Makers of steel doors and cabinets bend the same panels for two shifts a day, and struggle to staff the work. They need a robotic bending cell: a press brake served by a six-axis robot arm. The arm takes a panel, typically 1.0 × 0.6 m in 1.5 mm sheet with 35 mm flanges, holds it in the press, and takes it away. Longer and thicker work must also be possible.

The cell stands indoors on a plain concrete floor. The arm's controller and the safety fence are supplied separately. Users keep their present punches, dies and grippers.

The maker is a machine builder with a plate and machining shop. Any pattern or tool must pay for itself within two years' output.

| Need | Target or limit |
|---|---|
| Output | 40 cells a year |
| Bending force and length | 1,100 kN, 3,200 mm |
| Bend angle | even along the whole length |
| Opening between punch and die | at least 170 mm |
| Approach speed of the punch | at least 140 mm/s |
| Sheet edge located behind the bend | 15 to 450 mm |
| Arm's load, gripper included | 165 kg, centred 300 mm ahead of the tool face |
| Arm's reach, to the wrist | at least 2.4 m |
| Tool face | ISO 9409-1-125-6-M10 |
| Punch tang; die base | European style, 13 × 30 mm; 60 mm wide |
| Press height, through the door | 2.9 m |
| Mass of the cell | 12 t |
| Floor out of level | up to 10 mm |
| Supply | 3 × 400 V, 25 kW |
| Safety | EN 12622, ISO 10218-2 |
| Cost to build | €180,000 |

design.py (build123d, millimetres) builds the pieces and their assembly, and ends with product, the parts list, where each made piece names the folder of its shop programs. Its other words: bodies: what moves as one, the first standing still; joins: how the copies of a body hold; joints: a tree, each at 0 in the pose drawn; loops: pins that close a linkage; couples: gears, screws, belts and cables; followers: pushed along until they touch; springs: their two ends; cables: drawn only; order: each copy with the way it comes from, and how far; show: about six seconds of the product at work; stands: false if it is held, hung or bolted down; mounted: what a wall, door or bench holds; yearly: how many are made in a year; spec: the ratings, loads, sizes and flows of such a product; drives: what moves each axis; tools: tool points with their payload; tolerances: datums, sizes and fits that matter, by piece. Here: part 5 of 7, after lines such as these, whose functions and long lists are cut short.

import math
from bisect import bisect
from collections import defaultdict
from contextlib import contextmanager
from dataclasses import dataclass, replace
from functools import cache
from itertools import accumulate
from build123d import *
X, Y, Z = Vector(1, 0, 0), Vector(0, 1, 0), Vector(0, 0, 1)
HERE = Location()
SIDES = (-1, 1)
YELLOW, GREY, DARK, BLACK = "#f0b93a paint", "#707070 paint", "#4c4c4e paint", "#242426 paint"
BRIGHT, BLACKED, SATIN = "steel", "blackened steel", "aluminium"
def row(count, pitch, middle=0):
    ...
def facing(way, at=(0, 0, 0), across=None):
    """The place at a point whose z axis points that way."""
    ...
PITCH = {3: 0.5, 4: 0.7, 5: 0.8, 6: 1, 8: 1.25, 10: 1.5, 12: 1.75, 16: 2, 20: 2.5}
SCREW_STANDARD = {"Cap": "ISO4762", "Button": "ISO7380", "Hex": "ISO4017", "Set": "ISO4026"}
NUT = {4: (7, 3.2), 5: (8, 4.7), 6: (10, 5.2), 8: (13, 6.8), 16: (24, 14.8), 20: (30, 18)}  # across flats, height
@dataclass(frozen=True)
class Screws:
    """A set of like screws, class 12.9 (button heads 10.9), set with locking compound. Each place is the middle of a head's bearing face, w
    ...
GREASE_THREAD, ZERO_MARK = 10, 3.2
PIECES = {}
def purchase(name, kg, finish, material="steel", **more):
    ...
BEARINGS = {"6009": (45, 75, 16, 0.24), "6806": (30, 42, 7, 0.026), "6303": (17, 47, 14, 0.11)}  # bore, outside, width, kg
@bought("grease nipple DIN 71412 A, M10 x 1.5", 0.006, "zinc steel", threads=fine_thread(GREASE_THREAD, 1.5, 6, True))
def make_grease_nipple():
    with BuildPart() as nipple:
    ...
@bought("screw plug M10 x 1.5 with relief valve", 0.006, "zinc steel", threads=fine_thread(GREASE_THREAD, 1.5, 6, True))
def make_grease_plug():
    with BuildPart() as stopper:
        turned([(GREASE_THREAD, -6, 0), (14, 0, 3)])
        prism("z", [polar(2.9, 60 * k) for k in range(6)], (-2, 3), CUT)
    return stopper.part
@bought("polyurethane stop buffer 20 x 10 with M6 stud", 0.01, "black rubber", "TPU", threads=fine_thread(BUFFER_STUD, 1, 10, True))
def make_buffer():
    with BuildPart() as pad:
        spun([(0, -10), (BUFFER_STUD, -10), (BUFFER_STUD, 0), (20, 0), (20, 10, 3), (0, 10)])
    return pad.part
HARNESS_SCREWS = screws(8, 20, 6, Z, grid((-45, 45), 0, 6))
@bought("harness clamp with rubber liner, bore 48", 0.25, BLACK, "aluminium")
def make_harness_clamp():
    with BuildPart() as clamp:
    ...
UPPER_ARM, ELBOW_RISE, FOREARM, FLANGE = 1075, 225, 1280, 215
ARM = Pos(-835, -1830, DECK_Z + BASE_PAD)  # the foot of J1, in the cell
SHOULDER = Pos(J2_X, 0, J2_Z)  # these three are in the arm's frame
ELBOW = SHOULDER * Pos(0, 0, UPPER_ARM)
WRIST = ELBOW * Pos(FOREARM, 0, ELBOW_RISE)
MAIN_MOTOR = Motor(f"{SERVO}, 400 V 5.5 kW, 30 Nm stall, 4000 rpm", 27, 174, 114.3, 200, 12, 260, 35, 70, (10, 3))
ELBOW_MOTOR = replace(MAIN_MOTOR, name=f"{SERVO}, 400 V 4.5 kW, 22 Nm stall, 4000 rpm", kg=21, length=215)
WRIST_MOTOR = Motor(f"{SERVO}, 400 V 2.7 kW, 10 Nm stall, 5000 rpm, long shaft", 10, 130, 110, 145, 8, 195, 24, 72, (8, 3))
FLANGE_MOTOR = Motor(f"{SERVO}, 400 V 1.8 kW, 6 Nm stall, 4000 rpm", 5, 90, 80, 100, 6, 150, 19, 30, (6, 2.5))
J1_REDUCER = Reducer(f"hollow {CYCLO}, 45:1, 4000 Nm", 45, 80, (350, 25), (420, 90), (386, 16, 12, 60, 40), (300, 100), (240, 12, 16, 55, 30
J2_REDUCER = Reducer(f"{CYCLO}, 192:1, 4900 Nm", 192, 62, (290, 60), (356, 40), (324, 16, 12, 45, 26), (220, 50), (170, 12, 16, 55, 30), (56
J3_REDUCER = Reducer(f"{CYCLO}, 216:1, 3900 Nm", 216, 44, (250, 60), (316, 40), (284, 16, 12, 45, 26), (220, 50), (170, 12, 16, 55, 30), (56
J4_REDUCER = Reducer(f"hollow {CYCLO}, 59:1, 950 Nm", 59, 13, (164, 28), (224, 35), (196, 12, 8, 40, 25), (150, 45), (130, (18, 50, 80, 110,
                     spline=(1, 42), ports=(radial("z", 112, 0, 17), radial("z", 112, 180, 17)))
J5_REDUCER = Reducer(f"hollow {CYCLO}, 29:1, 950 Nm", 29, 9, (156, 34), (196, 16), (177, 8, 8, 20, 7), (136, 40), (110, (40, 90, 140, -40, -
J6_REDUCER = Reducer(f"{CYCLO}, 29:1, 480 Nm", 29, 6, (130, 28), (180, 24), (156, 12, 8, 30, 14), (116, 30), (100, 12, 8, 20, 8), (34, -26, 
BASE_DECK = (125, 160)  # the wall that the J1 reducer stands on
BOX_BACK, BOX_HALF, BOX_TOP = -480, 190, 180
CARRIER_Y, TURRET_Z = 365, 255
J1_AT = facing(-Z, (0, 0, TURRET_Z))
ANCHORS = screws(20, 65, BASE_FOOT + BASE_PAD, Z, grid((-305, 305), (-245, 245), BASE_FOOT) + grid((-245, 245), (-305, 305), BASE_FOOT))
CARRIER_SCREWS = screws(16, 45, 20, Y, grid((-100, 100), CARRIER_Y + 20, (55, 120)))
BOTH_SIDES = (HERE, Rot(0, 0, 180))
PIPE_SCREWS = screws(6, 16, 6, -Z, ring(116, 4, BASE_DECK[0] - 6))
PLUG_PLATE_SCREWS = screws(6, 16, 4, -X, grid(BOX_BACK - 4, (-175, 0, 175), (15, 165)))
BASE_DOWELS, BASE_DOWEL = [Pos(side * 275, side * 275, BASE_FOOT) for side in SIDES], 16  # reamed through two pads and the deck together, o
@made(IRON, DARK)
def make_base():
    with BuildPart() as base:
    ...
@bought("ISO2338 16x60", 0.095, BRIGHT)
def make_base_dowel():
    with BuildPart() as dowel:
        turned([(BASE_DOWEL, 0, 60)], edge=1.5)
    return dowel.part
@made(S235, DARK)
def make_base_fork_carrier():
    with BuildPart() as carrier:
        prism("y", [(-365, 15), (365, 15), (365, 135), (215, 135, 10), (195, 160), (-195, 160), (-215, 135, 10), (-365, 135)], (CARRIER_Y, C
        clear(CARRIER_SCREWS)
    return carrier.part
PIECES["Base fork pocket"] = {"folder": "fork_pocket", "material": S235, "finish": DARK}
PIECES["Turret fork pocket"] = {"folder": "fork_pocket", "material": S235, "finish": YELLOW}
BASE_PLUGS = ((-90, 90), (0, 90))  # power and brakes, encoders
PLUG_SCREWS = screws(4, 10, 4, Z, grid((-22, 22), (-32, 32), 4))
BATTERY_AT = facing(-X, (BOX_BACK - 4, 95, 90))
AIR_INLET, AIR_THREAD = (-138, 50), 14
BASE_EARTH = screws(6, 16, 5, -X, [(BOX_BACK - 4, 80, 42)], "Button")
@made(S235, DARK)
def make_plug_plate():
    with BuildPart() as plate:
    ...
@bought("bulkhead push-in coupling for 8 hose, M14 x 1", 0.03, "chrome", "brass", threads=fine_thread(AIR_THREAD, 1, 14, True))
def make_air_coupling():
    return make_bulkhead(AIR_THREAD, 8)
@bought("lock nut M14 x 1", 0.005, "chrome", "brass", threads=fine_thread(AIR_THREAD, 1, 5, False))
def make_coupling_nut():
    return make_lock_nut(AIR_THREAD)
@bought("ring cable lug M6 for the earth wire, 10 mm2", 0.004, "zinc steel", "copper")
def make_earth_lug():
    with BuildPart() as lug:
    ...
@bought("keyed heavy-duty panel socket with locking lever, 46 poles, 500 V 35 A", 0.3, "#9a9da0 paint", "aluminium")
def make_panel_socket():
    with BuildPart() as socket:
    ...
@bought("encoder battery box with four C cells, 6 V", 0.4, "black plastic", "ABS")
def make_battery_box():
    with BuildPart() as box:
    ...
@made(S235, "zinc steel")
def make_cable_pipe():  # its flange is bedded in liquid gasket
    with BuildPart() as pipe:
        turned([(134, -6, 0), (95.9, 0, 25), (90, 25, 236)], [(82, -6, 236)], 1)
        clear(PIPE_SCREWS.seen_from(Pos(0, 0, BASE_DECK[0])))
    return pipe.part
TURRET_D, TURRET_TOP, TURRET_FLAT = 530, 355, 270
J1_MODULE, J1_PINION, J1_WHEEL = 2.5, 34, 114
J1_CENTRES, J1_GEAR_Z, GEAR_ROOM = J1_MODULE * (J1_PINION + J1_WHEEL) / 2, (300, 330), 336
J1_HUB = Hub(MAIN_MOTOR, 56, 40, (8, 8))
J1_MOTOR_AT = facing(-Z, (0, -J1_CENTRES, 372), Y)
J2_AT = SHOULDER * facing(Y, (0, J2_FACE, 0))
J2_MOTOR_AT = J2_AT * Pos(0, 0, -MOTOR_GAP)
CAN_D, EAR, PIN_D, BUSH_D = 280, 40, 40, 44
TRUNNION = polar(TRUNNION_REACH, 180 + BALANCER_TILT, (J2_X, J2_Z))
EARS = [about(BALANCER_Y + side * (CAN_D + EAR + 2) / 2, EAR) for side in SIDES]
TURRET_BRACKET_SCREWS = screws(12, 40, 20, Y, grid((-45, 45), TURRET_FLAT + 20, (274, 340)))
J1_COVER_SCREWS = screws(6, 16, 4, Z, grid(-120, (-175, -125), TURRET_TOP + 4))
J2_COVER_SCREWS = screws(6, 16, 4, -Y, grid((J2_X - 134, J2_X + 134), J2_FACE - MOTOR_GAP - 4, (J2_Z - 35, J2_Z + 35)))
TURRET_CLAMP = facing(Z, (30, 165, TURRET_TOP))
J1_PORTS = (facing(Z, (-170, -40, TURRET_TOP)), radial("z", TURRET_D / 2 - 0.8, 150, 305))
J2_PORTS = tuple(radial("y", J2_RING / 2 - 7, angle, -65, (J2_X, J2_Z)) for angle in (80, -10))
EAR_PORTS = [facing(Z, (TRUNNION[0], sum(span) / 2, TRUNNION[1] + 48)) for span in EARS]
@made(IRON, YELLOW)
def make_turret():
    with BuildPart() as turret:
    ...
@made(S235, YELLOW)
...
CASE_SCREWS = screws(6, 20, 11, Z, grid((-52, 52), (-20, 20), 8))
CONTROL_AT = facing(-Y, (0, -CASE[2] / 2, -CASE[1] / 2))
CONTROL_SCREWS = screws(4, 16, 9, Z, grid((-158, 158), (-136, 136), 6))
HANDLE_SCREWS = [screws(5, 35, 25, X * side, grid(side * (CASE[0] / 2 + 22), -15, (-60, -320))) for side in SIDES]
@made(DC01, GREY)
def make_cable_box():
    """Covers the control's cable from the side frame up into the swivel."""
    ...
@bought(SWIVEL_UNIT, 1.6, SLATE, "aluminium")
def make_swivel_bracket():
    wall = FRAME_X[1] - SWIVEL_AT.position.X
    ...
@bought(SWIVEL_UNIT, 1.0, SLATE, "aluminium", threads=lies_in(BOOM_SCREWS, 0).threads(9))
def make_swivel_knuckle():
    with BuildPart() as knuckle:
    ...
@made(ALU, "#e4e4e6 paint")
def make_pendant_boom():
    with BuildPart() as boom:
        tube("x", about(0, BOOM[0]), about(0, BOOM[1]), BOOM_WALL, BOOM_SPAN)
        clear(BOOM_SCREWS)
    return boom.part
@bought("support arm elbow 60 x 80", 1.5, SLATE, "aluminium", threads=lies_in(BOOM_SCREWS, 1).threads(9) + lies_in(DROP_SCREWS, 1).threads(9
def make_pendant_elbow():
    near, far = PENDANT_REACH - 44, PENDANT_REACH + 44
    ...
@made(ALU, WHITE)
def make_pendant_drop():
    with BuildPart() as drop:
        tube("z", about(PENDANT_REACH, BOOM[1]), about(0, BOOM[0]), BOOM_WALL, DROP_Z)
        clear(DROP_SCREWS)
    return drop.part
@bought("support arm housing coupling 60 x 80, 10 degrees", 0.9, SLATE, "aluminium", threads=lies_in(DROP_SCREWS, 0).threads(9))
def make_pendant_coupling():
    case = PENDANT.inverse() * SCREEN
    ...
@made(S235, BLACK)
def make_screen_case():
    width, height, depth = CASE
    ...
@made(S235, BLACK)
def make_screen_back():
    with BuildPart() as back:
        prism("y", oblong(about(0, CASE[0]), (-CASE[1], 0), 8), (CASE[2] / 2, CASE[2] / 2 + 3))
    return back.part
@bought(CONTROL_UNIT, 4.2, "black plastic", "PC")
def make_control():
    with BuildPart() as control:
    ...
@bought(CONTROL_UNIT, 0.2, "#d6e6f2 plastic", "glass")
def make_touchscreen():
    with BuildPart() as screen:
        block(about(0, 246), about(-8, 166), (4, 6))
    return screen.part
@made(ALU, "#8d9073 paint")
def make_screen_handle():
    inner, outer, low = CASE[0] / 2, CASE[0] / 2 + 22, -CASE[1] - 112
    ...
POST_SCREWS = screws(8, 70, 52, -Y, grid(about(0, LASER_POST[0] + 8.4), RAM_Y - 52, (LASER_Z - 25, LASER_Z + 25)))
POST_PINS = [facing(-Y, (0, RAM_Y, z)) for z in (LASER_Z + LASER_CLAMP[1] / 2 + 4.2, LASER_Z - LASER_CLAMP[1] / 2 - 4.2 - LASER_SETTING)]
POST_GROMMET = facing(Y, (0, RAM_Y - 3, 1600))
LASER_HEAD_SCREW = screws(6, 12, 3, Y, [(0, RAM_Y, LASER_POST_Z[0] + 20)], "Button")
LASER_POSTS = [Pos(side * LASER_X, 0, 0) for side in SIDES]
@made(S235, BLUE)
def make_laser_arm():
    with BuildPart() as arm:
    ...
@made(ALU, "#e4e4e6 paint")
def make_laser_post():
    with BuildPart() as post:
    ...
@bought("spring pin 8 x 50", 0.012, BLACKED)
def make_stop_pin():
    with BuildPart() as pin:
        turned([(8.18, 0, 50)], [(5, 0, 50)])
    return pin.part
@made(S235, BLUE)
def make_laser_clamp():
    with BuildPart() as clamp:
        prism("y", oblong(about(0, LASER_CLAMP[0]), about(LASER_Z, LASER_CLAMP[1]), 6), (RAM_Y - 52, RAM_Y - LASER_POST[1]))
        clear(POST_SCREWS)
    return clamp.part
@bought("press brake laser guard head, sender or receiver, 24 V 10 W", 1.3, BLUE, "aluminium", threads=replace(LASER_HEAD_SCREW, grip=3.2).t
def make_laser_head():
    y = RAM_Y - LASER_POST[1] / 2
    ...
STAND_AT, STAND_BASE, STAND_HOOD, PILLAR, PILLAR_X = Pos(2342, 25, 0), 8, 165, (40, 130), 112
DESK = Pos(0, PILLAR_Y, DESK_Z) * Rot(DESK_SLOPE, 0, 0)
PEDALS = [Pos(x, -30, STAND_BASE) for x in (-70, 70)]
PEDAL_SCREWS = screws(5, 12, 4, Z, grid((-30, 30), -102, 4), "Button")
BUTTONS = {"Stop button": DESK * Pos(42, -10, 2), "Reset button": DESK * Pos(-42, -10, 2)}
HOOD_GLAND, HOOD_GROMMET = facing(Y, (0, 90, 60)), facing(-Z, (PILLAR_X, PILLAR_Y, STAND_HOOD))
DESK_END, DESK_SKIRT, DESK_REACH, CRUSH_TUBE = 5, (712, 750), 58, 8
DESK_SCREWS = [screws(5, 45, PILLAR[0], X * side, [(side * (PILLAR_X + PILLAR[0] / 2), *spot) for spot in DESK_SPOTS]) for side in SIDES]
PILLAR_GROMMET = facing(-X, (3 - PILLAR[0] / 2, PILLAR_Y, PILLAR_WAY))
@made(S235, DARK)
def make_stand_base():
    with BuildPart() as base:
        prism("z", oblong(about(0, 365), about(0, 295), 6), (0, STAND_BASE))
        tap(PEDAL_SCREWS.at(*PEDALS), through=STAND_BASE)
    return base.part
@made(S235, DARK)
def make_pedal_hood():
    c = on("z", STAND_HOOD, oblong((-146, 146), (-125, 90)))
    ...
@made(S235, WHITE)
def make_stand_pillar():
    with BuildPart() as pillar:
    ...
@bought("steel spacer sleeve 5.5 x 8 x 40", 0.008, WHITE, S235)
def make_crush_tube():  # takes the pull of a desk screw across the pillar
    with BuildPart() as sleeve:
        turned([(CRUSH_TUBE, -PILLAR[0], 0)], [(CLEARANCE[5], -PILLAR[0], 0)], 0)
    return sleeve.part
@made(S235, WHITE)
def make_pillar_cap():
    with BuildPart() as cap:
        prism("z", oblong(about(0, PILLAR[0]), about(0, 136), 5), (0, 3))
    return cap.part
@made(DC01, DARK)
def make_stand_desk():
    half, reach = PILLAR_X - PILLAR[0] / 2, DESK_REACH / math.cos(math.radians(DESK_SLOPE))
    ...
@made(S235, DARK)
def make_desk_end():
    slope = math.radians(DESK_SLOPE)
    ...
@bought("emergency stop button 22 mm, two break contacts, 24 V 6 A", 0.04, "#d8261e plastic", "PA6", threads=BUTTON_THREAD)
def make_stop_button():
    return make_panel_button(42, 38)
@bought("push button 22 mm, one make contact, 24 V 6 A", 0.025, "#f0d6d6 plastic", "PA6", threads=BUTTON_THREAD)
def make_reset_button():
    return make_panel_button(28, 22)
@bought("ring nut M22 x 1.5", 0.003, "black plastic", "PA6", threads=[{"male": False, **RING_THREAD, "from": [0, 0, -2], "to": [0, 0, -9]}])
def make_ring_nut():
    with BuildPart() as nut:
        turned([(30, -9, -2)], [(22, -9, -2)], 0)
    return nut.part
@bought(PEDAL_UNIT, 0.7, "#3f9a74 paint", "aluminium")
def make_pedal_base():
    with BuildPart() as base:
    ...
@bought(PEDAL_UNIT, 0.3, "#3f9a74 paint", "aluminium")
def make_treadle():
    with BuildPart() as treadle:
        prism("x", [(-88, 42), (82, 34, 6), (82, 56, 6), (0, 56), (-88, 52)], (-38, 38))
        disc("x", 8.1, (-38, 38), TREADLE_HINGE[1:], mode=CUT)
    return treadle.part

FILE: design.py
# ================================================================ Putting it together

PLACES, BODIES, JOINS, ORDER = defaultdict(list), defaultdict(list, frame=[]), [], []
STEPS = [ORDER]
SCREWS_USED = {}


def copy_of(piece, body, place):
    PLACES[piece].append(place)
    BODIES[body].append(name := f"{piece}-{len(PLACES[piece])}")
    return name


def step(names, way=None, travel=0, **how):
    STEPS[-1].append({"put": names, **({"from": [round(v, 5) + 0.0 for v in way], "travel": travel} if way else how)})
    return names[0] if len(names) == 1 else names


def put(piece, body, *places, way=None, travel=100, **joined):
    """One step of the assembly: copies of a piece come from a direction, and may be joined to others, as in weld=[...]."""
    names = [copy_of(piece, body, place) for place in places or [HERE]]
    how_in = {word: joined.pop(word) for word in ("path", "in_place") if word in joined}
    for how, others in joined.items():
        JOINS.extend([name, other, how] for name in names for other in ([others] if isinstance(others, str) else others))
    return step(names, way, travel, **how_in)


def put_unit(parts, place, way=None, travel=100):
    """The parts of one bought unit, each with the body that carries it."""
    return step([copy_of(piece, body, place) for piece, body in parts.items()], way, travel)


def axis_of(place):
    return Plane(place).z_dir


def screw_in(body, *sets, nuts=False, travel=0, then=None):
    for s in sets:
        piece = f"{s.kind} screw M{s.d}x{s.length}"
        SCREWS_USED[piece] = s
        PIECES[piece] = {"bought": f"{SCREW_STANDARD[s.kind]} M{s.d}x{s.length}", "finish": BLACKED}
        for way in dict.fromkeys(tuple(round(v, 4) + 0.0 for v in axis_of(place)) for place in s.places):
            places = [place for place in s.places if axis_of(place).dot(Vector(way)) > 0.999]
            out = travel or s.length + 2
            put(piece, body, *places, **({"path": [[v * out for v in way], *then]} if then else {"way": way, "travel": out}))
            if nuts:
                put_nuts(s.d, body, [place * Pos(0, 0, -s.grip) * Rot(180, 0, 0) for place in places], s.length - s.grip + 2)


def put_nuts(d, body, places, travel):
    PIECES[f"Nut M{d}"] = {"bought": f"ISO4032 M{d}", "finish": "zinc steel"}
    return put(f"Nut M{d}", body, *places, way=axis_of(places[0]), travel=travel)


def weld_nuts(body, sheet, *sets, then=None):
    """Where no spanner reaches behind a sheet, its nuts are welded on beforehand."""
    for s in sets:
        piece, places = f"Weld nut M{s.d}", [place * Pos(0, 0, -s.grip) * Rot(180, 0, 0) for place in s.places]
        thread = {"male": False, "d": s.d, "pitch": PITCH[s.d], "from": [0, 0, 0], "to": [0, 0, NUT[s.d][1] + 1.5]}
        PIECES[piece] = purchase(f"flanged weld nut M{s.d}", 2.8e-5 * s.d**3, BRIGHT, threads=[thread])
        moves = [axis_of(places[0]) * 8] + [then] * bool(then)
        put(piece, body, *places, path=[[round(v, 3) + 0.0 for v in move] for move in moves], weld=sheet)


def put_earth(s, nut=True):
    """An earth wire's lug, on bare metal under a screw or nut of its own."""
    seat = Pos(0, 0, 1 - s.grip) * Rot(180, 0, 0) if nut else Pos(0, 0, -1)
    put("Earth lug", "frame", s.places[0] * seat, way=axis_of(s.places[0] * seat), travel=10)
    screw_in("frame", s, nuts=nut)


def put_bulkhead(piece, nut, place, plate, body="frame"):
    put(piece, body, place, way=axis_of(place), travel=20)
    put(nut, body, place * Pos(0, 0, -plate), way=-axis_of(place), travel=20)


def put_cover(piece, place, screw_set, way, travel):
    with group(piece, way, travel):
        cover = put(piece, "turret", place)
        put("Limiter", "turret", *screw_set.places, way=way, travel=10, press=cover)
    screw_in("turret", screw_set)


@contextmanager
def group(name, way, travel, then=None):
    """What is built aside first, and then put in as one."""
    STEPS.append([])
    yield
    steps = STEPS.pop()
    STEPS[-1].append({"group": name, "steps": steps})
    step([f"@{name}"], path=[list(way * travel), list(then)]) if then else step([f"@{name}"], way, travel)


MOTORS = {"Main": MAIN_MOTOR, "Elbow": ELBOW_MOTOR, "Wrist": WRIST_MOTOR, "Flange": FLANGE_MOTOR, "Gauge": GAUGE_MOTOR}
REDUCERS = {"J1": J1_REDUCER, "J2": J2_REDUCER, "J3": J3_REDUCER, "J4": J4_REDUCER, "J5": J5_REDUCER, "J6": J6_REDUCER}
for key, unit in MOTORS.items():
    PIECES[f"{key} motor stator"] = purchase(unit.name, 0.75 * unit.kg, "#2b2b2d paint")
    PIECES[f"{key} motor rotor"] = purchase(unit.name, 0.25 * unit.kg, BRIGHT)
for key, unit in REDUCERS.items():
    grease_threads = Screws(GREASE_THREAD, 0, 0, unit.ports).threads(12)
    PIECES[f"{key} reducer case"] = purchase(unit.name, 0.42 * unit.kg, {"J1": DARK, "J6": BLACK}.get(key, YELLOW), threads=grease_threads)
    PIECES[f"{key} reducer output"] = purchase(unit.name, 0.555 * unit.kg, BRIGHT, threads=unit.out_screws.threads())
    PIECES[f"{key} reducer input"] = purchase(unit.name, 0.025 * unit.kg, BRIGHT)
for key, (*_, weight) in BEARINGS.items():
    for half in ("inner", "outer"):
        PIECES[f"Bearing {key} {half}"] = purchase(f"sealed ball bearing {key}-2RS" + " C4" * (key == "6303"), weight / 2, BRIGHT)


def put_motor(kind, body, rotor_body, place, travel=0):
    return put_unit({f"{kind} motor stator": body, f"{kind} motor rotor": rotor_body}, place, -axis_of(place), travel or MOTORS[kind].reach + 10)


def put_hub(piece, hub, body, place, way, travel):
    put(piece, body, place, way=way, travel=travel)
    screw_in(body, hub.set_screw.at(place), travel=hub.d / 2)


def put_reducer(joint, case, output, place, travel):
    r = REDUCERS[joint]
    names = put_unit({f"{joint} reducer case": case, f"{joint} reducer output": output, f"{joint} reducer input": f"{joint} input"}, place, axis_of(place) * (-1 if r.behind else 1), travel)
    screw_in(case, r.case_screws.at(place), travel=r.case_screws.length + 60)
    return names


def put_bearing(size, housing_body, shaft_body, place, way, travel, housing=None):
    outer, inner = put_unit({f"Bearing {size} outer": housing_body, f"Bearing {size} inner": shaft_body}, place, way, travel)
    JOINS.extend([[outer, housing, "press"]] * bool(housing))
    return outer, inner


def press(*pairs):
    JOINS.extend([a, b, "press"] for a, b in pairs)


def meshed(place, mate, teeth=0):
    """A gear's place, turned so that a tooth looks at its mate; or, with its count of teeth, a gap."""
    toward = Plane(place).to_local_coords(mate.position)
    return place * Rot(0, 0, math.degrees(math.atan2(toward.Y, toward.X)) + (180 / teeth if teeth else 0))


def put_mitre(size, body, place, mate, gap, **how):
    """Place and mate share their apex; a tooth or a gap looks at the mate."""
    piece = "Large mitre gear" if size == LARGE_MITRE else "Small mitre gear"
    return put(piece, body, meshed(place, mate * Pos(0, 0, 1), size[-1] * gap), **how)


def screw_on(piece, body, *places):
    """Small parts with a stud of their own."""
    for place in places:
        put(piece, body, place, way=axis_of(place), travel=40 if piece == "Grease plug" else 12)


def put_grease_fittings(body, frame, *rooms):
    for inlet, outlet in rooms:
        screw_on("Grease nipple", body, frame * inlet)
        screw_on("Grease plug", body, frame * outlet)


def put_harness_clamp(body, place, sheet=0):
    put("Harness clamp", body, place, way=axis_of(place), travel=80)
    screw_in(body, replace(HARNESS_SCREWS, grip=HARNESS_SCREWS.grip + sheet).at(place), nuts=bool(sheet), travel=100)


def build_platform():
    quarter, middle = Rot(0, 0, 90), sum(INNER_Y) / 2
    with group("platform", -Y, 300):
        deck = put("Deck", "frame")
        joists = [put("Platform joist", "frame", Pos(x, middle, FRAME_Z) * quarter, way=-Z, weld=deck) for x in JOIST_X]
        for x, y, _ in BASE_FEET:
            put("Foot plate", "frame", Pos(x, y, FRAME_Z - FOOT_PLATE[1]), way=-Z, weld=joists[JOIST_X.index(x)])
        sides = [put("Platform side tube", "frame", Pos(side * (DECK_X - FRAME_TUBE / 2), middle, FRAME_Z) * quarter, way=X * side, weld=deck) for side in SIDES]
        for side, y in zip(SIDES, INNER_Y):
            rail = put("Platform long tube", "frame", Pos(0, y + side * FRAME_TUBE / 2, FRAME_Z), way=Y * side, weld=[deck, *sides])
            put("Foot plate", "frame", *(Pos(x, y, FRAME_Z - FOOT_PLATE[1]) for x, foot_y, _ in PLATFORM_FEET if foot_y == y), way=-Z, weld=rail)
        feet = []
        for k, (x, y, _) in enumerate(PLATFORM_FEET + BASE_FEET, 1):
            with group(f"levelling foot {k}", -Z, 30):
                feet.append(put("Levelling foot", "frame", Pos(x, y, 0)))
                put_nuts(20, "frame", [Pos(x, y, FRAME_Z - FOOT_PLATE[1] - NUT[20][1])], 45)
    return feet


def put_forks(part, body, screw_set, xs, y, z):
    for k, side in enumerate(BOTH_SIDES):
        with group(f"{part.lower()} forks {k + 1}", Y * (1 - 2 * k), 60):
            carrier = put(f"{part} fork carrier", body, ARM * side)
            put(f"{part} fork pocket", body, *(ARM * side * Pos(x, y + 20, z) for x in xs), way=Y * (1 - 2 * k), weld=carrier)
    screw_in(body, screw_set.at(*(ARM * side for side in BOTH_SIDES)), travel=220)


def build_base_and_turret():
    motor, wheel = ARM * J1_MOTOR_AT, ARM * Pos(0, 0, J1_GEAR_Z[0])
    with group("base and turret", Z, 100):
        turret = put("Turret", "turret", ARM)
        put("Pipe seal", "turret", ARM * Pos(0, 0, 336), way=-Z, travel=100, press=turret)
        for k, span in enumerate(EARS):
            put("Bush", "turret", ARM * facing(Y, (TRUNNION[0], span[0], TRUNNION[1])), way=Y * (1 - 2 * k), travel=45, press=turret)
        with group("J1 reducer", -Z, 100):
            *_, hub = put_unit({"J1 reducer case": "turret", "J1 reducer output": "frame", "J1 reducer input": "J1 input"}, ARM * J1_AT)
            put("J1 centre gear", "J1 input", meshed(wheel, motor, J1_WHEEL), way=Z, travel=40, press=hub)
        screw_in("turret", J1_REDUCER.case_screws.at(ARM * J1_AT))
        base = put("Base", "frame", ARM, way=-Z, travel=120)
        screw_in("frame", J1_REDUCER.out_screws.at(ARM * J1_AT))
        put("Cable pipe", "frame", ARM * Pos(0, 0, BASE_DECK[0]), way=-Z, travel=400)
        screw_in("frame", PIPE_SCREWS.at(ARM))
    screw_in("frame", ANCHORS.at(ARM))
    put("Base dowel", "frame", *(ARM * place * Rot(180, 0, 0) for place in BASE_DOWELS), way=Z, travel=65, press=[base, "Deck-1"])
    with group("plug plate", -X, 100):
        put("Plug plate", "frame", ARM)
        put_bulkhead("Air coupling", "Coupling nut", ARM * facing(-X, (BOX_BACK - 4, *AIR_INLET)), 4)
        put_earth(BASE_EARTH.at(ARM))
    screw_in("frame", PLUG_PLATE_SCREWS.at(ARM))
    sockets = [ARM * facing(-X, (BOX_BACK - 4, *spot)) for spot in BASE_PLUGS]
    put("Panel socket", "frame", *sockets, way=-X)
    put("Battery box", "frame", ARM * BATTERY_AT, way=-X)
    screw_in("frame", PLUG_SCREWS.at(*sockets, ARM * BATTERY_AT))
    put_forks("Base", "frame", CARRIER_SCREWS, (-300, 300), CARRIER_Y, 80)
    put_forks("Turret", "turret", TURRET_BRACKET_SCREWS, (-137, 137), TURRET_FLAT, 338)
    with group("J1 motor", Z, 90):
        put_motor("Main", "turret", "J1 rotor", motor)
        put_hub("J1 pinion", J1_HUB, "J1 rotor", ARM * facing(Z, (0, -J1_CENTRES, J1_GEAR_Z[0]), Y), -Z, 60)
    screw_in("turret", MAIN_MOTOR.screws.at(motor))
    put_harness_clamp("turret", ARM * TURRET_CLAMP)
    put_grease_fittings("turret", ARM, J1_PORTS, J2_PORTS)


def put_main_drive(joint, kind, body, place):
    put_motor(kind, body, f"{joint} input", place)
    screw_in(body, MOTORS[kind].screws.at(place))

def build_shoulder():
    put_reducer("J2", "turret", "upper arm", ARM * J2_AT, 120)
    put_main_drive("J2", "Main", "turret", ARM * J2_MOTOR_AT)
    put_cover("J2 motor cover", ARM * SHOULDER, J2_COVER_SCREWS.at(ARM), -Y, 300)
    link = put("Upper arm", "upper arm", ARM * SHOULDER, way=Y, travel=120)
    screw_in("upper arm", J2_REDUCER.out_screws.at(ARM * J2_AT), travel=280)
    screw_on("Buffer", "upper arm", *(ARM * SHOULDER * place for place in BUFFERS))
    can = ARM * BALANCER
    with group("balancer", Z, 100):
        head = put("Balancer head", "balancer", can)
        shell = put("Balancer can", "balancer", can, way=-axis_of(can), weld=head)
        for rib in CAN_RIBS:
            put("Balancer rib", "balancer", can * rib, way=Plane(can * rib).y_dir, travel=20, weld=shell)
        put("Bush", "balancer", can * Pos(0, 0, 5), way=axis_of(can), travel=50, press=head)
        with group("balancer rod", axis_of(can), 450):
            rod = put("Balancer rod", "balancer rod", can)
            eye = put("Balancer eye", "balancer rod", can * Pos(0, 0, EYE_Z), way=axis_of(can), weld=rod)
            put("Bush", "balancer rod", can * facing(X, (-EAR / 2, 0, EYE_Z)), way=Y, travel=45, press=eye)
            screw_on("Grease nipple", "balancer rod", can * Pos(0, 0, EYE_Z) * EYE_PORT)
        for name in BALANCER_SPRINGS:
            put(name, "balancer", can * Pos(0, 0, PISTON[1]), way=-axis_of(can), travel=400)
        put("Balancer piston", "balancer rod", can, way=-axis_of(can))  # under a press, against the springs
        screw_in("balancer rod", PISTON_SCREW.at(can))
        put("Balancer cap", "balancer", can, way=-axis_of(can))
        screw_in("balancer", CAN_CAP_SCREWS.at(can))
    pins = [("balancer", can * pin, head) for pin in TRUNNION_PINS] + [("upper arm", ARM * SHOULDER * CRANK_PIN_AT, link)]
    for body, pin, seat in pins:
        put("Balancer pin", body, pin, way=axis_of(pin), press=seat)
        screw_in(body, PIN_SCREW.at(pin))
    screw_on("Grease nipple", "turret", *(ARM * port for port in EAR_PORTS))
    put_cover("J1 motor cover", ARM, J1_COVER_SCREWS.at(ARM), Z, 350)


def build_elbow():
    elbow = ARM * ELBOW
    with group("elbow", -Y, 60):
        put("Elbow housing", "elbow", elbow)
        put_reducer("J3", "elbow", "upper arm", elbow * J3_AT, 120)
    screw_in("upper arm", J3_REDUCER.out_screws.at(elbow * J3_AT), travel=200)
    put_main_drive("J3", "Elbow", "elbow", elbow * J3_MOTOR_AT)
    caps = [ARM * SHOULDER * place for place in HUB_CAPS]
    for k, cap in enumerate(caps):
        with group(f"hub cap {k + 1}", Y, 60):
            plate = put("Hub cap", "upper arm", cap)
            put("Grommet", "upper arm", cap, way=Y, travel=10, snap=plate)
    screw_in("upper arm", HUB_CAP_SCREWS.at(*caps))
    put("Panel socket", "elbow", elbow * OUTLET_AT, way=-Y)
    screw_in("elbow", PLUG_SCREWS.at(elbow * OUTLET_AT))
    along = lambda x: elbow * facing(X, (x, 0, ELBOW_RISE))
    put_harness_clamp("elbow", elbow * ELBOW_CLAMP)
    put_grease_fittings("elbow", elbow, J3_PORTS, CASE_PORTS)
    put("J6 motor adapter", "elbow", elbow * ADAPTER_AT, way=X, travel=220)
    screw_in("elbow", ADAPTER_SCREWS.at(elbow * ADAPTER_AT))
    with group("J5 shaft", X, 160):
        middle = put("J5 shaft", "J5 shaft", along(J5_SHAFT[0]))
        hub_back = along(GEAR_PLANES["J5"] + GEAR_WIDTH) * Rot(180, 0, 0)
        put("J5 shaft gear", "J5 shaft", meshed(hub_back, elbow * WRIST_MOTORS["J5"], WHEEL), way=-X, travel=50, press=middle)
        press((put_bearing("6806", "elbow", "J5 shaft", along(J5_SHAFT[0]), -X, 20)[1], middle))
        put("Steady bush", "J5 shaft", along(sum(J5_SHAFT) / 2), way=X, travel=500, glue=middle)  # retaining compound, set on a mandrel
        put("Needle bearing", "J5 shaft", along(J5_SHAFT[0]), way=-X, travel=20, press=middle)
        put("Needle bearing", "J5 shaft", along(J5_SHAFT[1] - NEEDLE[2]), way=X, travel=20, press=middle)
    with group("forearm", X, 1000):
        forearm = put("Forearm", "elbow", elbow * FOREARM_AT)
        _, race = put_bearing("6009", "elbow", "J4 input", along(J4_SPACER[1]), -X, 30, forearm)
        outer = put("J4 shaft", "J4 input", along(J4_SHAFT[0]), way=-X, travel=800, press=race)
        put("J4 spacer", "J4 input", along(J4_SPACER[0]), way=-X)
        put("J4 shaft gear", "J4 input", meshed(along(GEAR_PLANES["J4"]), elbow * WRIST_MOTORS["J4"], WHEEL), way=-X, travel=50, press=outer)
    screw_in("elbow", FOREARM_SCREWS.at(elbow * FOREARM_AT))
    put("Hose holder", "elbow", *(elbow * FOREARM_AT * Pos(0, 0, z) for z in FOREARM_BOSSES), way=Z)
    screw_in("elbow", HOLDER_SCREWS.at(elbow * FOREARM_AT))
    put_reducer("J4", "elbow", "wrist", elbow * J4_AT, 170)
    put_grease_fittings("elbow", elbow * J4_AT, J4_REDUCER.ports)
    for joint, place in WRIST_MOTORS.items():
        place = meshed(elbow * place, along(0))
        keyed = place * Pos(0, 0, GEAR_PLANES["J5"] - GEAR_CASE[0])
        with group(f"{joint} motor", -X, 100):
            step([copy_of("Wrist motor stator", "elbow", elbow * WRIST_MOTORS[joint]), copy_of("Wrist motor rotor", f"{joint} rotor", place)])
            put_hub("Motor gear", MOTOR_HUB, f"{joint} rotor", keyed if joint == "J5" else keyed * Pos(0, 0, 40) * Rot(180, 0, 0), X, 50)
        screw_in("elbow", WRIST_MOTOR.screws.at(elbow * WRIST_MOTORS[joint]))
    return middle, along


def put_cartridge(piece, span, place, shaft_body, shaft, way):
    """Two bearings on a shaft, and the ring that its large mitre gear stops on."""
    with group(piece, way, 80):
        cartridge = put(piece, "wrist", place)
        for z, side in ((span[0], -1), (span[1] - BEARINGS["6806"][2], 1)):
            press((put_bearing("6806", "wrist", shaft_body, place * Pos(0, 0, z), axis_of(place) * side, 15, cartridge)[1], shaft))
    put("Setting ring", shaft_body, place, way=way, travel=40)
    return cartridge


def put_j6_shaft(piece, body, start, apex, mate, gap, travel):
    """A shaft of the J6 train."""
    with group(body, -axis_of(apex), travel):
        shaft = put(piece, body, start)
        put("Thrust bearing", body, apex * Pos(0, 0, SMALL_MITRE[2]), way=-axis_of(apex), travel=20)
        put_mitre(SMALL_MITRE, body, apex, mate, gap, way=-axis_of(apex), travel=20, press=shaft)
    return shaft


def build_wrist(middle, along):
    """The gear rooms are filled through their nipples; flanges and cover are bedded in liquid gasket."""
    wrist, elbow = ARM * WRIST, ARM * ELBOW
    neck, cross, side, forward = wrist * NECK, wrist * CROSS, wrist * facing(-Y), wrist * facing(X)
    put_cartridge("Neck cartridge", NECK_CARTRIDGE, neck, "J5 shaft", middle, X)
    put_mitre(LARGE_MITRE, "J5 shaft", neck, cross, False, way=X, travel=40, press=middle)
    inner = put_j6_shaft("J6 shaft", "J6 shaft", along(J6_SHAFT[0]), neck, cross, False, 1060)
    put("Thrust bearing", "J6 shaft", along(J5_SHAFT[0] - THRUST), way=-X, travel=70)
    put("J6 coupling", "J6 shaft", elbow * J6_MOTOR_AT * Pos(0, 0, 5), way=-X, travel=70, press=inner)
    put_motor("Flange", "elbow", "J6 shaft", elbow * J6_MOTOR_AT)
    screw_in("elbow", FLANGE_MOTOR.screws.at(elbow * J6_MOTOR_AT))
    put("Elbow cover", "elbow", elbow, way=-Y, travel=380)
    screw_in("elbow", *(s.at(elbow) for s in ELBOW_COVER_SCREWS))
    housing = put("Wrist housing", "wrist", wrist, way=X, travel=140)
    screw_in("wrist", J4_REDUCER.out_screws.at(elbow * J4_AT))
    with group("cross shafts", -Y, 140):
        sleeve = put("J5 cross sleeve", "J5 cross shaft", cross * Pos(0, 0, SLEEVE_END))
        put("Needle bearing", "J5 cross shaft", cross * Pos(0, 0, SLEEVE_END), way=Y, travel=20, press=sleeve)
        put("Needle bearing", "J5 cross shaft", cross * Pos(0, 0, -J5_GEAR_Y - NEEDLE[2]), way=-Y, travel=20, press=sleeve)
        press((put_cartridge("Bevel cartridge", CARTRIDGE, cross, "J5 cross shaft", sleeve, Y), housing))
        put_mitre(LARGE_MITRE, "J5 cross shaft", cross, neck, True, way=Y, travel=40, press=sleeve)
        idler = put_j6_shaft("J6 cross shaft", "J6 idler shaft", cross * Pos(0, 0, SMALL_MITRE[0]), cross, neck, True, 130)
    *_, hub = put_reducer("J5", "wrist", "hand", wrist * J5_AT, 120)
    inward = lambda x, y: wrist * facing(Y, (x, y, 0))
    put("J5 pinion", "J5 cross shaft", meshed(inward(-APEX, J5_GEAR_Y), wrist), way=-Y, travel=45, press=sleeve)
    put("J5 wheel", "J5 input", meshed(inward(0, J5_GEAR_Y), cross, WHEEL), way=-Y, travel=45, press=hub)
    put("Needle bearing", "J5 input", inward(0, J5_GEAR_Y), way=-Y, travel=30, press=hub)
    put("Needle bearing", "J5 input", inward(0, -SLEEVE_END - NEEDLE[2]), way=Y, travel=30, press=hub)
    shaft = put_j6_shaft("J6 cross shaft", "J6 cross shaft", side * Pos(0, 0, SMALL_MITRE[0]), side, forward, False, 130)
    for body, x in (("J6 idler shaft", -APEX), ("J6 cross shaft", 0)):
        put("Thrust bearing", body, inward(x, J5_GEAR_Y - THRUST), way=-Y, travel=30)
    put("J6 pinion", "J6 idler shaft", meshed(inward(-APEX, J6_GEAR_Y), wrist), way=-Y, travel=30, press=idler)
    put("J6 wheel", "J6 cross shaft", meshed(inward(0, J6_GEAR_Y), cross, WHEEL), way=-Y, travel=30, press=shaft)
    put("Wrist cover", "wrist", wrist, way=-Y)
    screw_in("wrist", WRIST_COVER_SCREWS.at(wrist))
    put_grease_fittings("wrist", wrist, CHEEK_PORTS, NECK_PORTS)
    with group("hand", Y, 80):
        hand = put("Hand housing", "hand", wrist)
        _, race = put_bearing("6303", "hand", "J6 input", forward * Pos(0, 0, HAND_BEARING - BEARINGS["6303"][2]), X, 140, hand)
        bevel = put_mitre(SMALL_MITRE, "J6 input", forward, side, True, path=[[-20, 0, 0], [0, 100, 0]])
        shaft = put("J6 input shaft", "J6 input", forward * Pos(0, 0, SMALL_MITRE[0]), way=X, travel=170, press=[race, bevel])
        press((put_reducer("J6", "hand", "tool", wrist * J6_AT, 70)[2], shaft))
        put_grease_fittings("hand", wrist, HAND_PORTS)
        screw_on("Grease plug", "hand", wrist * BEVEL_PORT)
    screw_in("hand", J5_REDUCER.out_screws.at(wrist * J5_AT))
    put("End cap", "hand", wrist * facing(Y, (0, HAND_Y[1], 0)), way=Y, travel=20, press=hand)
    with group("tool flange", X, 100):
        flange = put("Tool flange", "tool", wrist * TOOL_AT)
        put("Dowel", "tool", wrist * TOOL_AT * TOOL_DOWEL * Pos(0, 0, -16), way=X, travel=30, press=flange)
    screw_in("tool", J6_REDUCER.out_screws.at(wrist * J6_AT))


def build_gripper():
    tool = ARM * WRIST * TOOL_AT
    put("Gripper spacer", "tool", tool, way=X)
    put("Gripper plate", "tool", tool, way=X)
    screw_in("tool", TOOL_SCREWS.at(tool))
    put("Ejector", "tool", tool, way=X)
    put("Gripper bar", "tool", *(tool * bar for bar in GRIPPER_BARS), way=X)
    screw_in("tool", EJECTOR_SCREWS.at(tool), BAR_SCREWS.at(*(tool * bar for bar in GRIPPER_BARS)))
    spots = [tool * bar * Pos(x, 0, 0) for bar in GRIPPER_BARS for x in CUPS]
    stems = put("Cup stem", "tool", *(spot * Pos(0, 0, BAR) for spot in spots), way=X)
    put_nuts(16, "tool", [spot * Rot(180, 0, 0) for spot in spots], 40)
    cups = put("Suction cup", "tool", *(spot * Pos(0, 0, CUP_FACE - PLATE_TOP) for spot in spots), way=X, travel=20)
    press(*zip(cups, stems))
    put("Door panel", "tool", tool * Pos(0, 0, CUP_FACE), way=X)

for key, unit in {"X": X_GUIDE, "Z": Z_GUIDE, "Support": SUPPORT_GUIDE}.items():
    label = f"profile rail guide size {unit.size}" + " with hand clamp" * unit.clamp
    clamp_thread = [{"male": False, "d": 10, "pitch": 1.5, "from": [0, -unit.runner[0] / 2, CLAMP_HEIGHT], "to": [0, -unit.rail[0] / 2, CLAMP_HEIGHT]}] * unit.clamp
    PIECES[f"{key} rail"] = purchase(label, math.prod(unit.rail) * 7e-6, BRIGHT)
    PIECES[f"{key} runner"] = purchase(label, math.prod(unit.runner) * 4e-6, BRIGHT, threads=unit.runner_screws(0).threads(2 * unit.holes[2]) + clamp_thread)


def put_guide(key, guide, body, place, runners, way):
    """A rail with its runners, each given as its body and its place along the rail."""
    names = [copy_of(f"{key} rail", body, place)] + [copy_of(f"{key} runner", moving, place * Pos(x, 0, 0)) for moving, x in runners]
    step(names, way, 60)
    screw_in(body, guide.rail_screws.at(place))


def build_frame():
    """MAG welded from prepared edges, stress relieved and painted."""
    bed = put("Bed", "frame")
    left = put("Left side frame", "frame", way=Y, weld=bed)
    for k, (y, z) in enumerate(TIES):
        put("Tank tie" if k < 2 else "Rear tie", "frame", Pos(0, y, z), way=X, weld=left)
    put("Rear apron", "frame", way=X, weld=left)
    right = put("Right side frame", "frame", way=X, weld=[bed, "Tank tie-1", "Tank tie-2", "Rear tie-1", "Rear tie-2", "Rear apron-1"])
    for k, foot in enumerate(PRESS_FEET):
        put("Press foot", "frame", foot, way=-Z, weld=[(left, right)[k > 1]] + [bed] * (k % 2 == 0))
    for frame, place in zip((left, right), CYLINDERS):
        for side in SIDES:
            plate = put("Hook plate", "frame", place * Pos(side * (FRAME_X[1] - CYLINDER_X + HOOK_PLATE / 2), 0, 0), way=X * side, weld=frame)
            put("Cylinder shelf", "frame", place * Rot(0, 0, 90 - 90 * side), way=X * side, weld=plate)
    with group("tank", Z, 500):
        shell = put("Tank shell", "frame")
        for side in SIDES:
            end = put("Tank end", "frame", Pos(side * (TANK_X + TANK_WALL / 2), 0, 0), way=X * side, weld=shell)
            put("Weld nipple", "frame", suction_at(side), way=X * side, travel=30, weld=end)
    JOINS.extend([shell, f"Tank tie-{k}", "weld"] for k in (1, 2))
    for k, foot in enumerate(PRESS_FEET, 1):
        jack = JACK_SCREW.at(foot)
        with group(f"jack screw {k}", Z, BED_Z[0] + 2):
            screw_in("frame", jack)
            put_nuts(jack.d, "frame", [jack.places[0] * Pos(0, 0, BED_Z[0] + NUT[jack.d][1] - jack.length) * Rot(180, 0, 0)], jack.length)  # lock nut


def build_ram():
    put("Guide bar", "frame", *CYLINDERS, way=-Y)
    screw_in("frame", GUIDE_BAR_SCREWS.at(*CYLINDERS))
    for k, (place, turned_in) in enumerate(zip(CYLINDERS, TURNED_IN), 1):
        with group(f"cylinder {k}", -Y, 400):
            put("Cylinder barrel", "frame", turned_in)
            with group(f"piston {k}", -Z, 320):
                put("Piston rod", "ram", place)
                put("Piston seal", "ram", place, way=Z, travel=50)
                put("Piston guide", "ram", *(place * Pos(0, 0, z) for z in PISTON_GUIDES), in_place="wound")
            with group(f"gland {k}", -Z, 150):
                put("Cylinder gland", "frame", turned_in)
                put("Rod seal", "frame", place, way=-Z, travel=40)
                put("Rod wiper", "frame", place, way=-Z, travel=20)
                put("Rod guide", "frame", *(place * Pos(0, 0, z) for z in ROD_GUIDES), in_place="wound")
                put("Gland backup ring", "frame", place * Pos(0, 0, BACK_UP_Z[0]), in_place="wound")
                put("Gland ring", "frame", place * Pos(0, 0, O_RING_Z[0]), way=Z, travel=30)
            with group(f"cap {k}", Z, 100):
                put("Cylinder cap", "frame", turned_in)
                put("Cap backup ring", "frame", place * Pos(0, 0, BACK_UP_Z[1]), in_place="wound")
                put("Cylinder ring", "frame", place * Pos(0, 0, O_RING_Z[1]), way=-Z, travel=20)
            under_hook = CAP_SCREWS.at(turned_in)
            screw_in("frame", GLAND_SCREWS.at(turned_in), replace(under_hook, places=tuple(p for p in under_hook.places if abs(p.position.Y) > 1)))
            screw_on("Pipe union", "frame", turned_in * ROD_PORT)
            put_unit({"Seat cup": "ram", "Seat ball": "ram"}, place, -Z, 30)
            put("Rod shoe", "ram", place, way=-Z)
            screw_in("ram", ROD_SCREW.at(place))
        screw_in("frame", HANGING_SCREWS.at(place))
        valve = turned_in * VALVE_AT
        with group(f"valve block {k}", axis_of(valve), 60):
            put("Valve block", "frame", valve)
            screw_on("Pipe union", "frame", valve * VALVE_PORT)
            put("Holding pipe", "frame", turned_in, way=-Z, travel=20)
        screw_in("frame", VALVE_SCREWS.at(valve))
    put("Guide slipper", "ram", *CYLINDERS, way=-Y, travel=200)
    put("Ram", "ram", path=[[0, 0, -30], [0, -200, 0]])
    for piece in ("Guide shim", "Guide keeper"):
        put(piece, "ram", *(place * keeper for place in CYLINDERS for keeper in KEEPERS), way=Y, travel=40)
    screw_in("ram", SLIPPER_SCREWS.at(*CYLINDERS), SHOE_SCREWS.at(*CYLINDERS))
    screw_on("Grease nipple", "ram", *(place * port for place in CYLINDERS for port in SLIPPER_PORTS))
    for side, place, hand in zip(SIDES, CYLINDERS, ("Left", "Right")):
        put(f"{hand} scale bracket", "frame", way=X * side, travel=250)
        put("Bracket bush", "frame", *bracket_guide(side).places, way=X * side, travel=20)
        put_unit({"Scale body": "frame", "Scale reader": "ram"}, scale_at(side), X * side)
        screw_in("frame", bracket_screws(side), bracket_guide(side), SCALE_SCREWS.at(scale_at(side)))
        put("Reader arm", "ram", place * Pos(0, 0, READER_Z) * Rot(0, 180 * (side < 0), 0) * Pos(0, 0, -READER_Z), way=X * side)
        screw_in("ram", reader_screws(side).at(place), READER_SCREWS.at(scale_at(side)))


def build_gauge():
    beam = Pos(0, GAUGE_Y, 0)
    with group("belt motor", Y, 100):
        put("Belt motor bracket", "frame")
        put_motor("Gauge", "frame", "X rotor", BELT_MOTOR_AT)
        screw_in("frame", GAUGE_MOTOR.screws.at(BELT_MOTOR_AT))
    screw_in("frame", BELT_BRACKET_SCREWS)
    for y in BELT_PLANES[::-1]:
        put_hub("Drive pulley", PULLEY_HUB, "X rotor", facing(Y, (0, y, SCREW_Z)), Y, 70)
    for side, wall, y, name in zip(SIDES, GAUGE_SIDES, BELT_PLANES, ("left screw", "right screw")):
        inward, along = X * -side, side * sum(GAUGE_TRAVEL) / 2
        carriage, screw_x = wall * Pos(along, 0, 0), side * (FRAME_X[0] - SCREW_HEIGHT)
        put("Gauge plate", "frame", wall, way=inward)
        screw_in("frame", GAUGE_PLATE_SCREWS.at(wall))
        put_guide("X", X_GUIDE, "frame", wall * X_RAIL_AT, [("gauge", along)], inward)
        with group(name, inward, 80):
            screw = step([copy_of("Ball screw", name, facing(Y, (screw_x, wall.position.Y, SCREW_Z))), copy_of("Ball nut", "gauge", carriage)], None, 0)[0]
            for end, place in zip(SIDES, SCREW_BLOCKS):
                put("Screw block", "frame", wall * place, way=Y * -side * end, travel=130)
            put("Screw pulley", name, facing(Y, (screw_x, y, SCREW_Z)), way=-Y, travel=70, press=screw)
        screw_in("frame", SCREW_BLOCK_SCREWS.at(*(wall * place for place in SCREW_BLOCKS)))
        put("Belt", "frame", Pos(0, y, SCREW_Z) * Rot(0, 0, 90 - 90 * side), in_place="wound")
        put("X carriage", "gauge", carriage, way=inward)
        screw_in("gauge", X_GUIDE.runner_screws(10).at(carriage * X_RAIL_AT), BALL_NUT_SCREWS.at(carriage), travel=40)
        step([copy_of("Lifting column", "gauge", carriage * COLUMN_AT), copy_of("Lifting ram", "beam", beam * Pos(side * COLUMN_X, 0, 0))], inward, 100)
        screw_in("gauge", COLUMN_SCREWS.at(carriage))
    put("Tension roller", "frame", *ROLLERS, way=Y, travel=70)
    screw_in("frame", ROLLER_SCREW.at(*ROLLERS), nuts=True)
    with group("gauge beam", Z, 100):
        girder = put("Gauge beam", "beam", beam)
        put("Rack ledge", "beam", beam, way=Y, weld=girder)
        put("Chain tray", "beam", beam, way=Y, weld=girder)
        put("Rack", "beam", beam, way=Z)
        screw_in("beam", RACK_SCREWS.at(beam), travel=60)
        put("Chain anchor", "beam", *(beam * place for place in TRAY_ANCHORS), way=Z)
        screw_in("beam", replace(CHAIN_SCREWS, grip=CHAIN_SCREWS.grip + TRAY).at(*(beam * place for place in TRAY_ANCHORS)), nuts=True, travel=100)
        put_harness_clamp("beam", beam * TRAY_CLAMP, TRAY)
    for tie in TIES[2:]:
        put_harness_clamp("frame", Pos(0, *tie) * TIE_CLAMP)
    screw_in("beam", BEAM_SCREWS.at(*(beam * Pos(side * COLUMN_X, 0, 0) for side in SIDES)))
    for rail in Z_RAILS:
        put_guide("Z", Z_GUIDE, "beam", beam * rail, list(zip(("sled 1", "sled 2"), SLED_X)), Z)
    put("End stop", "beam", *(beam * stop for stop in Z_STOPS), way=Z)
    screw_in("beam", END_STOP_SCREW.at(*(beam * stop for stop in Z_STOPS)))
    for k, x in enumerate(SLED_X, 1):
        sled, body = beam * Pos(x, 0, 0), f"sled {k}"
        put("Finger sled", body, sled, way=Z)
        screw_in(body, Z_GUIDE.runner_screws(12).at(*(sled * rail for rail in Z_RAILS)))
        put("Chain anchor", body, sled * SLED_ANCHOR, way=Z)
        with group(f"Z{k} motor", Z, 150, Y * FRAME_BACK):
            put_unit({"Gauge motor stator": body, "Gauge motor rotor": f"Z{k} rotor"}, sled * Z_MOTOR_AT)
            put_hub("Rack pinion", PINION_HUB, f"Z{k} rotor", sled * Z_MOTOR_AT, -Z, 50)
        screw_in(body, GAUGE_MOTOR.screws.at(sled * Z_MOTOR_AT), CHAIN_SCREWS.at(sled * SLED_ANCHOR), travel=140)
        fingers = [sled * Pos(offset, 0, 0) for offset in FINGER_X]
        put("Gauge finger", body, *fingers, way=Z)
        put("Finger tip", body, *fingers, way=Z)
        screw_in(body, FINGER_SCREWS.at(*fingers), TIP_SCREWS.at(*fingers))


def build_tooling():
    put("Crowning strip", "crowning strip", way=Z)
    for name, xs in WEDGE_X.items():
        put(name, "crowning strip", *(Pos(x, 0, 0) * UNDER for x in xs), way=Z)
    put_unit({"Crowning drive": "frame", "Crowning rod": "crowning strip"}, HERE, Z)
    screw_in("crowning strip", WEDGE_SCREWS.at(*LOWER_WEDGES), PULL_SCREWS, travel=70)
    screw_in("frame", CROWN_DRIVE_SCREWS)
    with group("die holder", Z, 150):
        holder = put("Die holder", "die holder")
        for name, xs in WEDGE_X.items():
            put(name, "die holder", *(Pos(x, 0, 0) * OVER for x in xs), way=-Z)
        screw_in("die holder", WEDGE_SCREWS.at(*UPPER_WEDGES), HOLDER_PINS)
    put("Rear cheek", "frame", way=Z, travel=250)
    cheek = put("Front cheek", "frame", way=-Y)
    screw_in("frame", CHEEK_SCREWS)
    put("Bed scale", "frame", way=-Y, glue=cheek)
    put("Wedge cover", "frame", *COVER_STRIPS, way=-Y)
    screw_in("frame", COVER_STRIP_SCREWS.at(*COVER_STRIPS))
    for x in row(8, DIE_LENGTH):
        put("Die", "die holder", Pos(x, 0, 0), way=Z, rests=holder)
    put("Die clip", "die holder", *CLIPS, way=Z, travel=50)
    screw_in("die holder", CLIP_SCREW.at(*CLIPS))
    put("Clamp wedge", "ram", *CLAMPS, way=-Z)
    put("Clamp body", "ram", *CLAMPS, way=-Y)
    put("Clamp hanger", "ram", *CLAMPS, way=-Y)
    screw_in("ram", CLAMP_WEDGE_SCREW.at(*CLAMPS), HANGER_SCREWS.at(*CLAMPS))
    for x in row(8, PUNCH_LENGTH):
        put("Punch", "ram", Pos(x, 0, 0), way=-Y)
    put("Clamp jaw", "ram", *CLAMPS, way=-Y)
    screw_in("ram", JAW_SCREWS.at(*CLAMPS))
    bodies = ("left support", "right support")
    put_guide("Support", SUPPORT_GUIDE, "frame", SUPPORT_RAIL_AT, list(zip(bodies, SUPPORT_X)), -Y)
    put("End stop", "frame", *SUPPORT_STOPS, way=-Y)
    screw_in("frame", END_STOP_SCREW.at(*SUPPORT_STOPS))
    for body, x in zip(bodies, SUPPORT_X):
        place = Pos(x, 0, 0)
        with group(body, -Y, 100):
            plate = put("Support plate", body, place)
            post = put("Support post", body, place, way=-Y, weld=plate)
            arm = put("Support arm", body, place, way=Z, weld=post)
            put("Support brace", body, place * BRACE_AT, way=Vector(0, -1, -1).normalized(), weld=[post, arm])
        screw_in(body, SUPPORT_GUIDE.runner_screws(12).at(place * SUPPORT_RAIL_AT))
        put("Knob screw", body, place * SUPPORT_RAIL_AT * facing(-Y, (0, -SUPPORT_GUIDE.rail[0] / 2, CLAMP_HEIGHT)), way=-Z, travel=30)


def build_hydraulics():
    put("Tank lid", "frame", way=Z)
    screw_in("frame", LID_SCREWS)
    for piece, place, fixing in (("Pump set", PUMP_AT, PUMP_SCREWS), ("Pressure block", MANIFOLD_AT, MANIFOLD_SCREWS), ("Tank filter", FILTER_AT, FILTER_SCREWS)):
        put(piece, "frame", place, way=Z, travel=300)
        screw_in("frame", fixing.at(place))


def build_controls():
    with group("cabinet", X, 100):
        floor = put("Cabinet floor", "frame", Pos(0, 0, CABINET_Z[0] - 3))
        walls = [put(piece, "frame", place, way=Z, weld=floor) for piece, place in zip(("Cabinet front", "Cabinet back"), CABINET_WALLS)]
        for wall, place in zip(walls, CABINET_WALLS):
            weld_nuts("frame", wall, CABINET_DOOR_SCREWS.at(place))
        put("Cabinet roof", "frame", Pos(0, 0, CABINET_Z[1]), way=Z, weld=walls)
    for side, wall in zip(SIDES, CABINET_WALLS):
        screw_in("frame", CABINET_SCREWS.at(wall), then=[[0, -100 * side, 0], [550, 0, 0]])
    put("Mounting plate", "frame", PANEL_AT, way=X, travel=550)
    screw_in("frame", PANEL_SCREWS.at(PANEL_AT))
    put("Cable sleeve", "frame", facing(X, (PANEL_AT.position.X, *CABLE_WAY)), way=X, travel=80, press="Right side frame-1")
    put("Small cable sleeve", "frame", facing(X, (FRAME_X[1], *PENDANT_WAY)), way=X, travel=80, press="Right side frame-1")
    put_bulkhead("Cable gland", "Gland nut", facing(-Z, (*MAINS_HOLE, CABINET_Z[0] - 3)), 3)
    for hole in (SIGNAL_HOLE, CABINET_HOLE):
        put_bulkhead("Small cable gland", "Small gland nut", facing(-Z, (*hole, CABINET_Z[0] - 3)), 3)
    put_earth(MAIN_EARTH.at(PANEL_AT), nut=False)
    put_earth(FLOOR_EARTH)
    for name, (*_, spots) in DEVICES.items():
        way_in = {"path": [[0, -60, 0], [550, 0, 0]]} if name == "Main breaker" else {"way": X, "travel": 550}
        put(name, "frame", *(PANEL_AT * Pos(*p) for p in spots), **way_in)
    screw_in("frame", *(device_screws(name).at(*(PANEL_AT * Pos(*p) for p in DEVICES[name][4])) for name in DEVICES))
    put("Board spacer", "frame", *(BOARD_AT * place * Pos(0, 0, -1.6) for place in BOARD_SCREWS.places), way=X, travel=550)
    put("Relay board", "frame", BOARD_AT, way=X, travel=550)
    screw_in("frame", BOARD_SCREWS.at(BOARD_AT))
    for piece, vent in zip(("Filter fan", "Outlet filter"), VENTS):
        put(piece, "frame", vent, way=Y)
    screw_in("frame", VENT_SCREWS.at(*VENTS), nuts=True)
    with group("cabinet door", X, 100):
        put("Cabinet door", "frame")
        put_earth(DOOR_EARTH)
    screw_in("frame", CABINET_DOOR_SCREWS.at(*CABINET_WALLS))
    for side, arm, post, body in zip(SIDES, LASER_ARMS, LASER_POSTS, ("left laser", "right laser")):
        put("Laser arm", "ram", arm, way=X * side, travel=200)
        screw_in("ram", LASER_ARM_SCREWS.at(arm))
        with group(body, -Y, 100):
            upright = put("Laser post", body, post)
            put("Stop pin", body, *(post * pin for pin in POST_PINS), way=-Y, travel=60, press=upright)
            put("Small grommet", body, post * POST_GROMMET, way=Y, travel=10, snap=upright)
            put("Laser head", body, post, way=-Z, travel=50)
            screw_in(body, LASER_HEAD_SCREW.at(post))
        put("Laser clamp", "ram", post, way=-Y)
        screw_in("ram", POST_SCREWS.at(post))


def build_covers():
    for side, stay, filler, hand in zip(SIDES, STAYS, FILLERS, ("Left", "Right")):
        with group(f"{hand.lower()} hood stay", X * side, 100):
            weld_nuts("frame", put("Hood stay", "frame", stay), HOOD_SCREWS.at(stay))
        screw_in("frame", STAY_SCREWS.at(stay))
        put("Bed filler", "frame", filler, way=X * side, travel=100)
        with group(f"{hand.lower()} guard wall", X * side, 100):
            wall = put(f"{hand} guard wall", "frame")
            put("Wall stay", "frame", *WALL_STAYS[side > 0], way=-Y, weld=wall)
        screw_in("frame", FILLER_SCREWS.at(filler), WALL_STAY_SCREWS.at(*WALL_STAYS[side > 0]))
        screw_in("frame", guard_screws(side), travel=250, then=[[0, -250, 0]])
        door = f"{hand.lower()} door"
        put(f"{hand} guard door", door, way=X * side)
        for place in hinges_at(side):
            put_unit({"Wall leaf": "frame", "Door leaf": door}, place, X * side)
        for body, half, leaf_screws in zip((door, "frame"), SIDES, HINGE_LEAF_SCREWS):
            put("Hinge bar", body, Pos(side * (GUARD_X - 2 - HINGE_BAR[2] / 2), HINGE_Y + half * 22, 0), path=[[-10 * side, 0, 0], [0, -60, 0], [0, 0, 1400]])
            screw_in(body, leaf_screws.at(*hinges_at(side)))
    with group("front cover", -Y, 450):
        put("Fascia", "frame")
        put("Left hood", "frame", way=-X)
        put("Right hood", "frame", way=X)
        screw_in("frame", *(fascia_screws(side) for side in SIDES), nuts=True)
    screw_in("frame", HOOD_SCREWS.at(*STAYS))
    put("Rear guard", "frame", *REAR_GUARDS, way=Y)
    screw_in("frame", REAR_GUARD_SCREWS.at(*REAR_GUARDS))
    step([copy_of("Swivel bracket", "frame", SWIVEL_AT), copy_of("Swivel knuckle", "pendant", PENDANT)], X, 100)
    screw_in("frame", SWIVEL_SCREWS.at(SWIVEL_AT))
    outward = Plane(PENDANT).x_dir
    put("Pendant boom", "pendant", PENDANT, way=outward, travel=BOOM_PLUG + 20)
    put("Pendant elbow", "pendant", PENDANT, way=outward, travel=BOOM_PLUG + 20)
    put("Pendant drop", "pendant", PENDANT, way=-Z, travel=60)
    with group("screen", -Z, 60):
        case = put("Screen case", "pendant", SCREEN)
        weld_nuts("pendant", case, CONTROL_SCREWS.at(SCREEN * CONTROL_AT), CASE_SCREWS.at(SCREEN), *(s.at(SCREEN) for s in HANDLE_SCREWS), then=Plane(SCREEN).y_dir * 120)
        put("Screen back", "pendant", SCREEN, way=Plane(SCREEN).y_dir, weld=case)
        put_unit({"Control": "pendant", "Touchscreen": "pendant"}, SCREEN * CONTROL_AT, axis_of(SCREEN * CONTROL_AT))
        put("Screen handle", "pendant", SCREEN, way=-axis_of(SCREEN), travel=400)
        put("Pendant coupling", "pendant", PENDANT, way=Z)
        screw_in("pendant", CONTROL_SCREWS.at(SCREEN * CONTROL_AT), CASE_SCREWS.at(SCREEN), *(s.at(SCREEN) for s in HANDLE_SCREWS))
    screw_in("pendant", BOOM_SCREWS.at(PENDANT), DROP_SCREWS.at(PENDANT))
    put("Cable box", "frame", way=X, travel=200)
    screw_in("frame", DUCT_SCREWS, travel=200)


def build_pedal_stand():
    with group("pedal stand", X, 300):
        base = put("Stand base", "stand", STAND_AT)
        hood = put("Pedal hood", "stand", STAND_AT, way=Z, weld=base)
        pillars = [put("Stand pillar", "stand", STAND_AT * Pos(side * PILLAR_X, 0, 0), way=Z, weld=hood) for side in SIDES]
        for side, pillar, desk_screws in zip(SIDES, pillars, DESK_SCREWS):
            put("Crush tube", "stand", *desk_screws.at(STAND_AT).places, way=X * side, travel=50, weld=pillar)
            put("Pillar cap", "stand", STAND_AT * DESK * Pos(side * PILLAR_X, 0, 0), way=Z, weld=pillar)
        with group("desk", Z, 200):
            desk = put("Stand desk", "stand", STAND_AT)
            for side in SIDES:
                put("Desk end", "stand", STAND_AT * Pos(side * (PILLAR_X - (PILLAR[0] + DESK_END) / 2), 0, 0), way=X * side, weld=desk)
        screw_in("stand", *(s.at(STAND_AT) for s in DESK_SCREWS))
        put_bulkhead("Small cable gland", "Small gland nut", STAND_AT * HOOD_GLAND, 3, "stand")
        put("Small grommet", "stand", STAND_AT * HOOD_GROMMET, way=-Z, travel=10, snap=hood)
        for side, pillar in zip(SIDES, pillars):
            put("Small grommet", "stand", STAND_AT * Pos(side * PILLAR_X, 0, 0) * PILLAR_GROMMET, way=-X, travel=10, snap=pillar)
        for name, place in BUTTONS.items():
            put(name, "stand", STAND_AT * place, way=axis_of(place), travel=60)
            put("Ring nut", "stand", STAND_AT * place, way=-axis_of(place), travel=50)
        for k, place in enumerate(PEDALS, 1):
            put_unit({"Pedal base": "stand", "Treadle": f"treadle {k}"}, STAND_AT * place, -Y, 250)
        screw_in("stand", PEDAL_SCREWS.at(*(STAND_AT * place for place in PEDALS)))


build_frame()
build_ram()
build_tooling()
build_gauge()
build_hydraulics()
build_controls()
build_covers()
build_pedal_stand()
FEET = build_platform()
build_base_and_turret()
build_shoulder()
build_wrist(*build_elbow())
build_gripper()


def copies(name, piece):
    return [place * piece for place in PLACES[name]]


if __name__ == "__main__":
    assembly = Compound(children=[
        *copies("Bed", make_bed()),  # Bed
        *copies("Left side frame", make_left_side_frame()),  # Left side frame
        *copies("Tank tie", make_tank_tie()),  # Tank tie
        *copies("Rear tie", make_rear_tie()),  # Rear tie
        *copies("Rear apron", make_rear_apron()),  # Rear apron
        *copies("Right side frame", make_right_side_frame()),  # Right side frame
        *copies("Press foot", make_press_foot()),  # Press foot
        *copies("Hook plate", make_hook_plate()),  # Hook plate
        *copies("Cylinder shelf", make_cylinder_shelf()),  # Cylinder shelf
        *copies("Tank shell", make_tank_shell()),  # Tank shell
        *copies("Tank end", make_tank_end()),  # Tank end
        *copies("Weld nipple", make_weld_nipple()),  # Weld nipple
        *copies("Guide bar", make_guide_bar()),  # Guide bar
        *copies("Cylinder barrel", make_cylinder_barrel()),  # Cylinder barrel
        *copies("Piston rod", make_piston_rod()),  # Piston rod
        *copies("Piston seal", make_piston_seal()),  # Piston seal
        *copies("Piston guide", make_piston_guide()),  # Piston guide
        *copies("Cylinder gland", make_cylinder_gland()),  # Cylinder gland
        *copies("Rod seal", make_rod_seal()),  # Rod seal
        *copies("Rod wiper", make_rod_wiper()),  # Rod wiper
        *copies("Rod guide", make_rod_guide()),  # Rod guide
        *copies("Gland backup ring", make_gland_backup_ring()),  # Gland backup ring
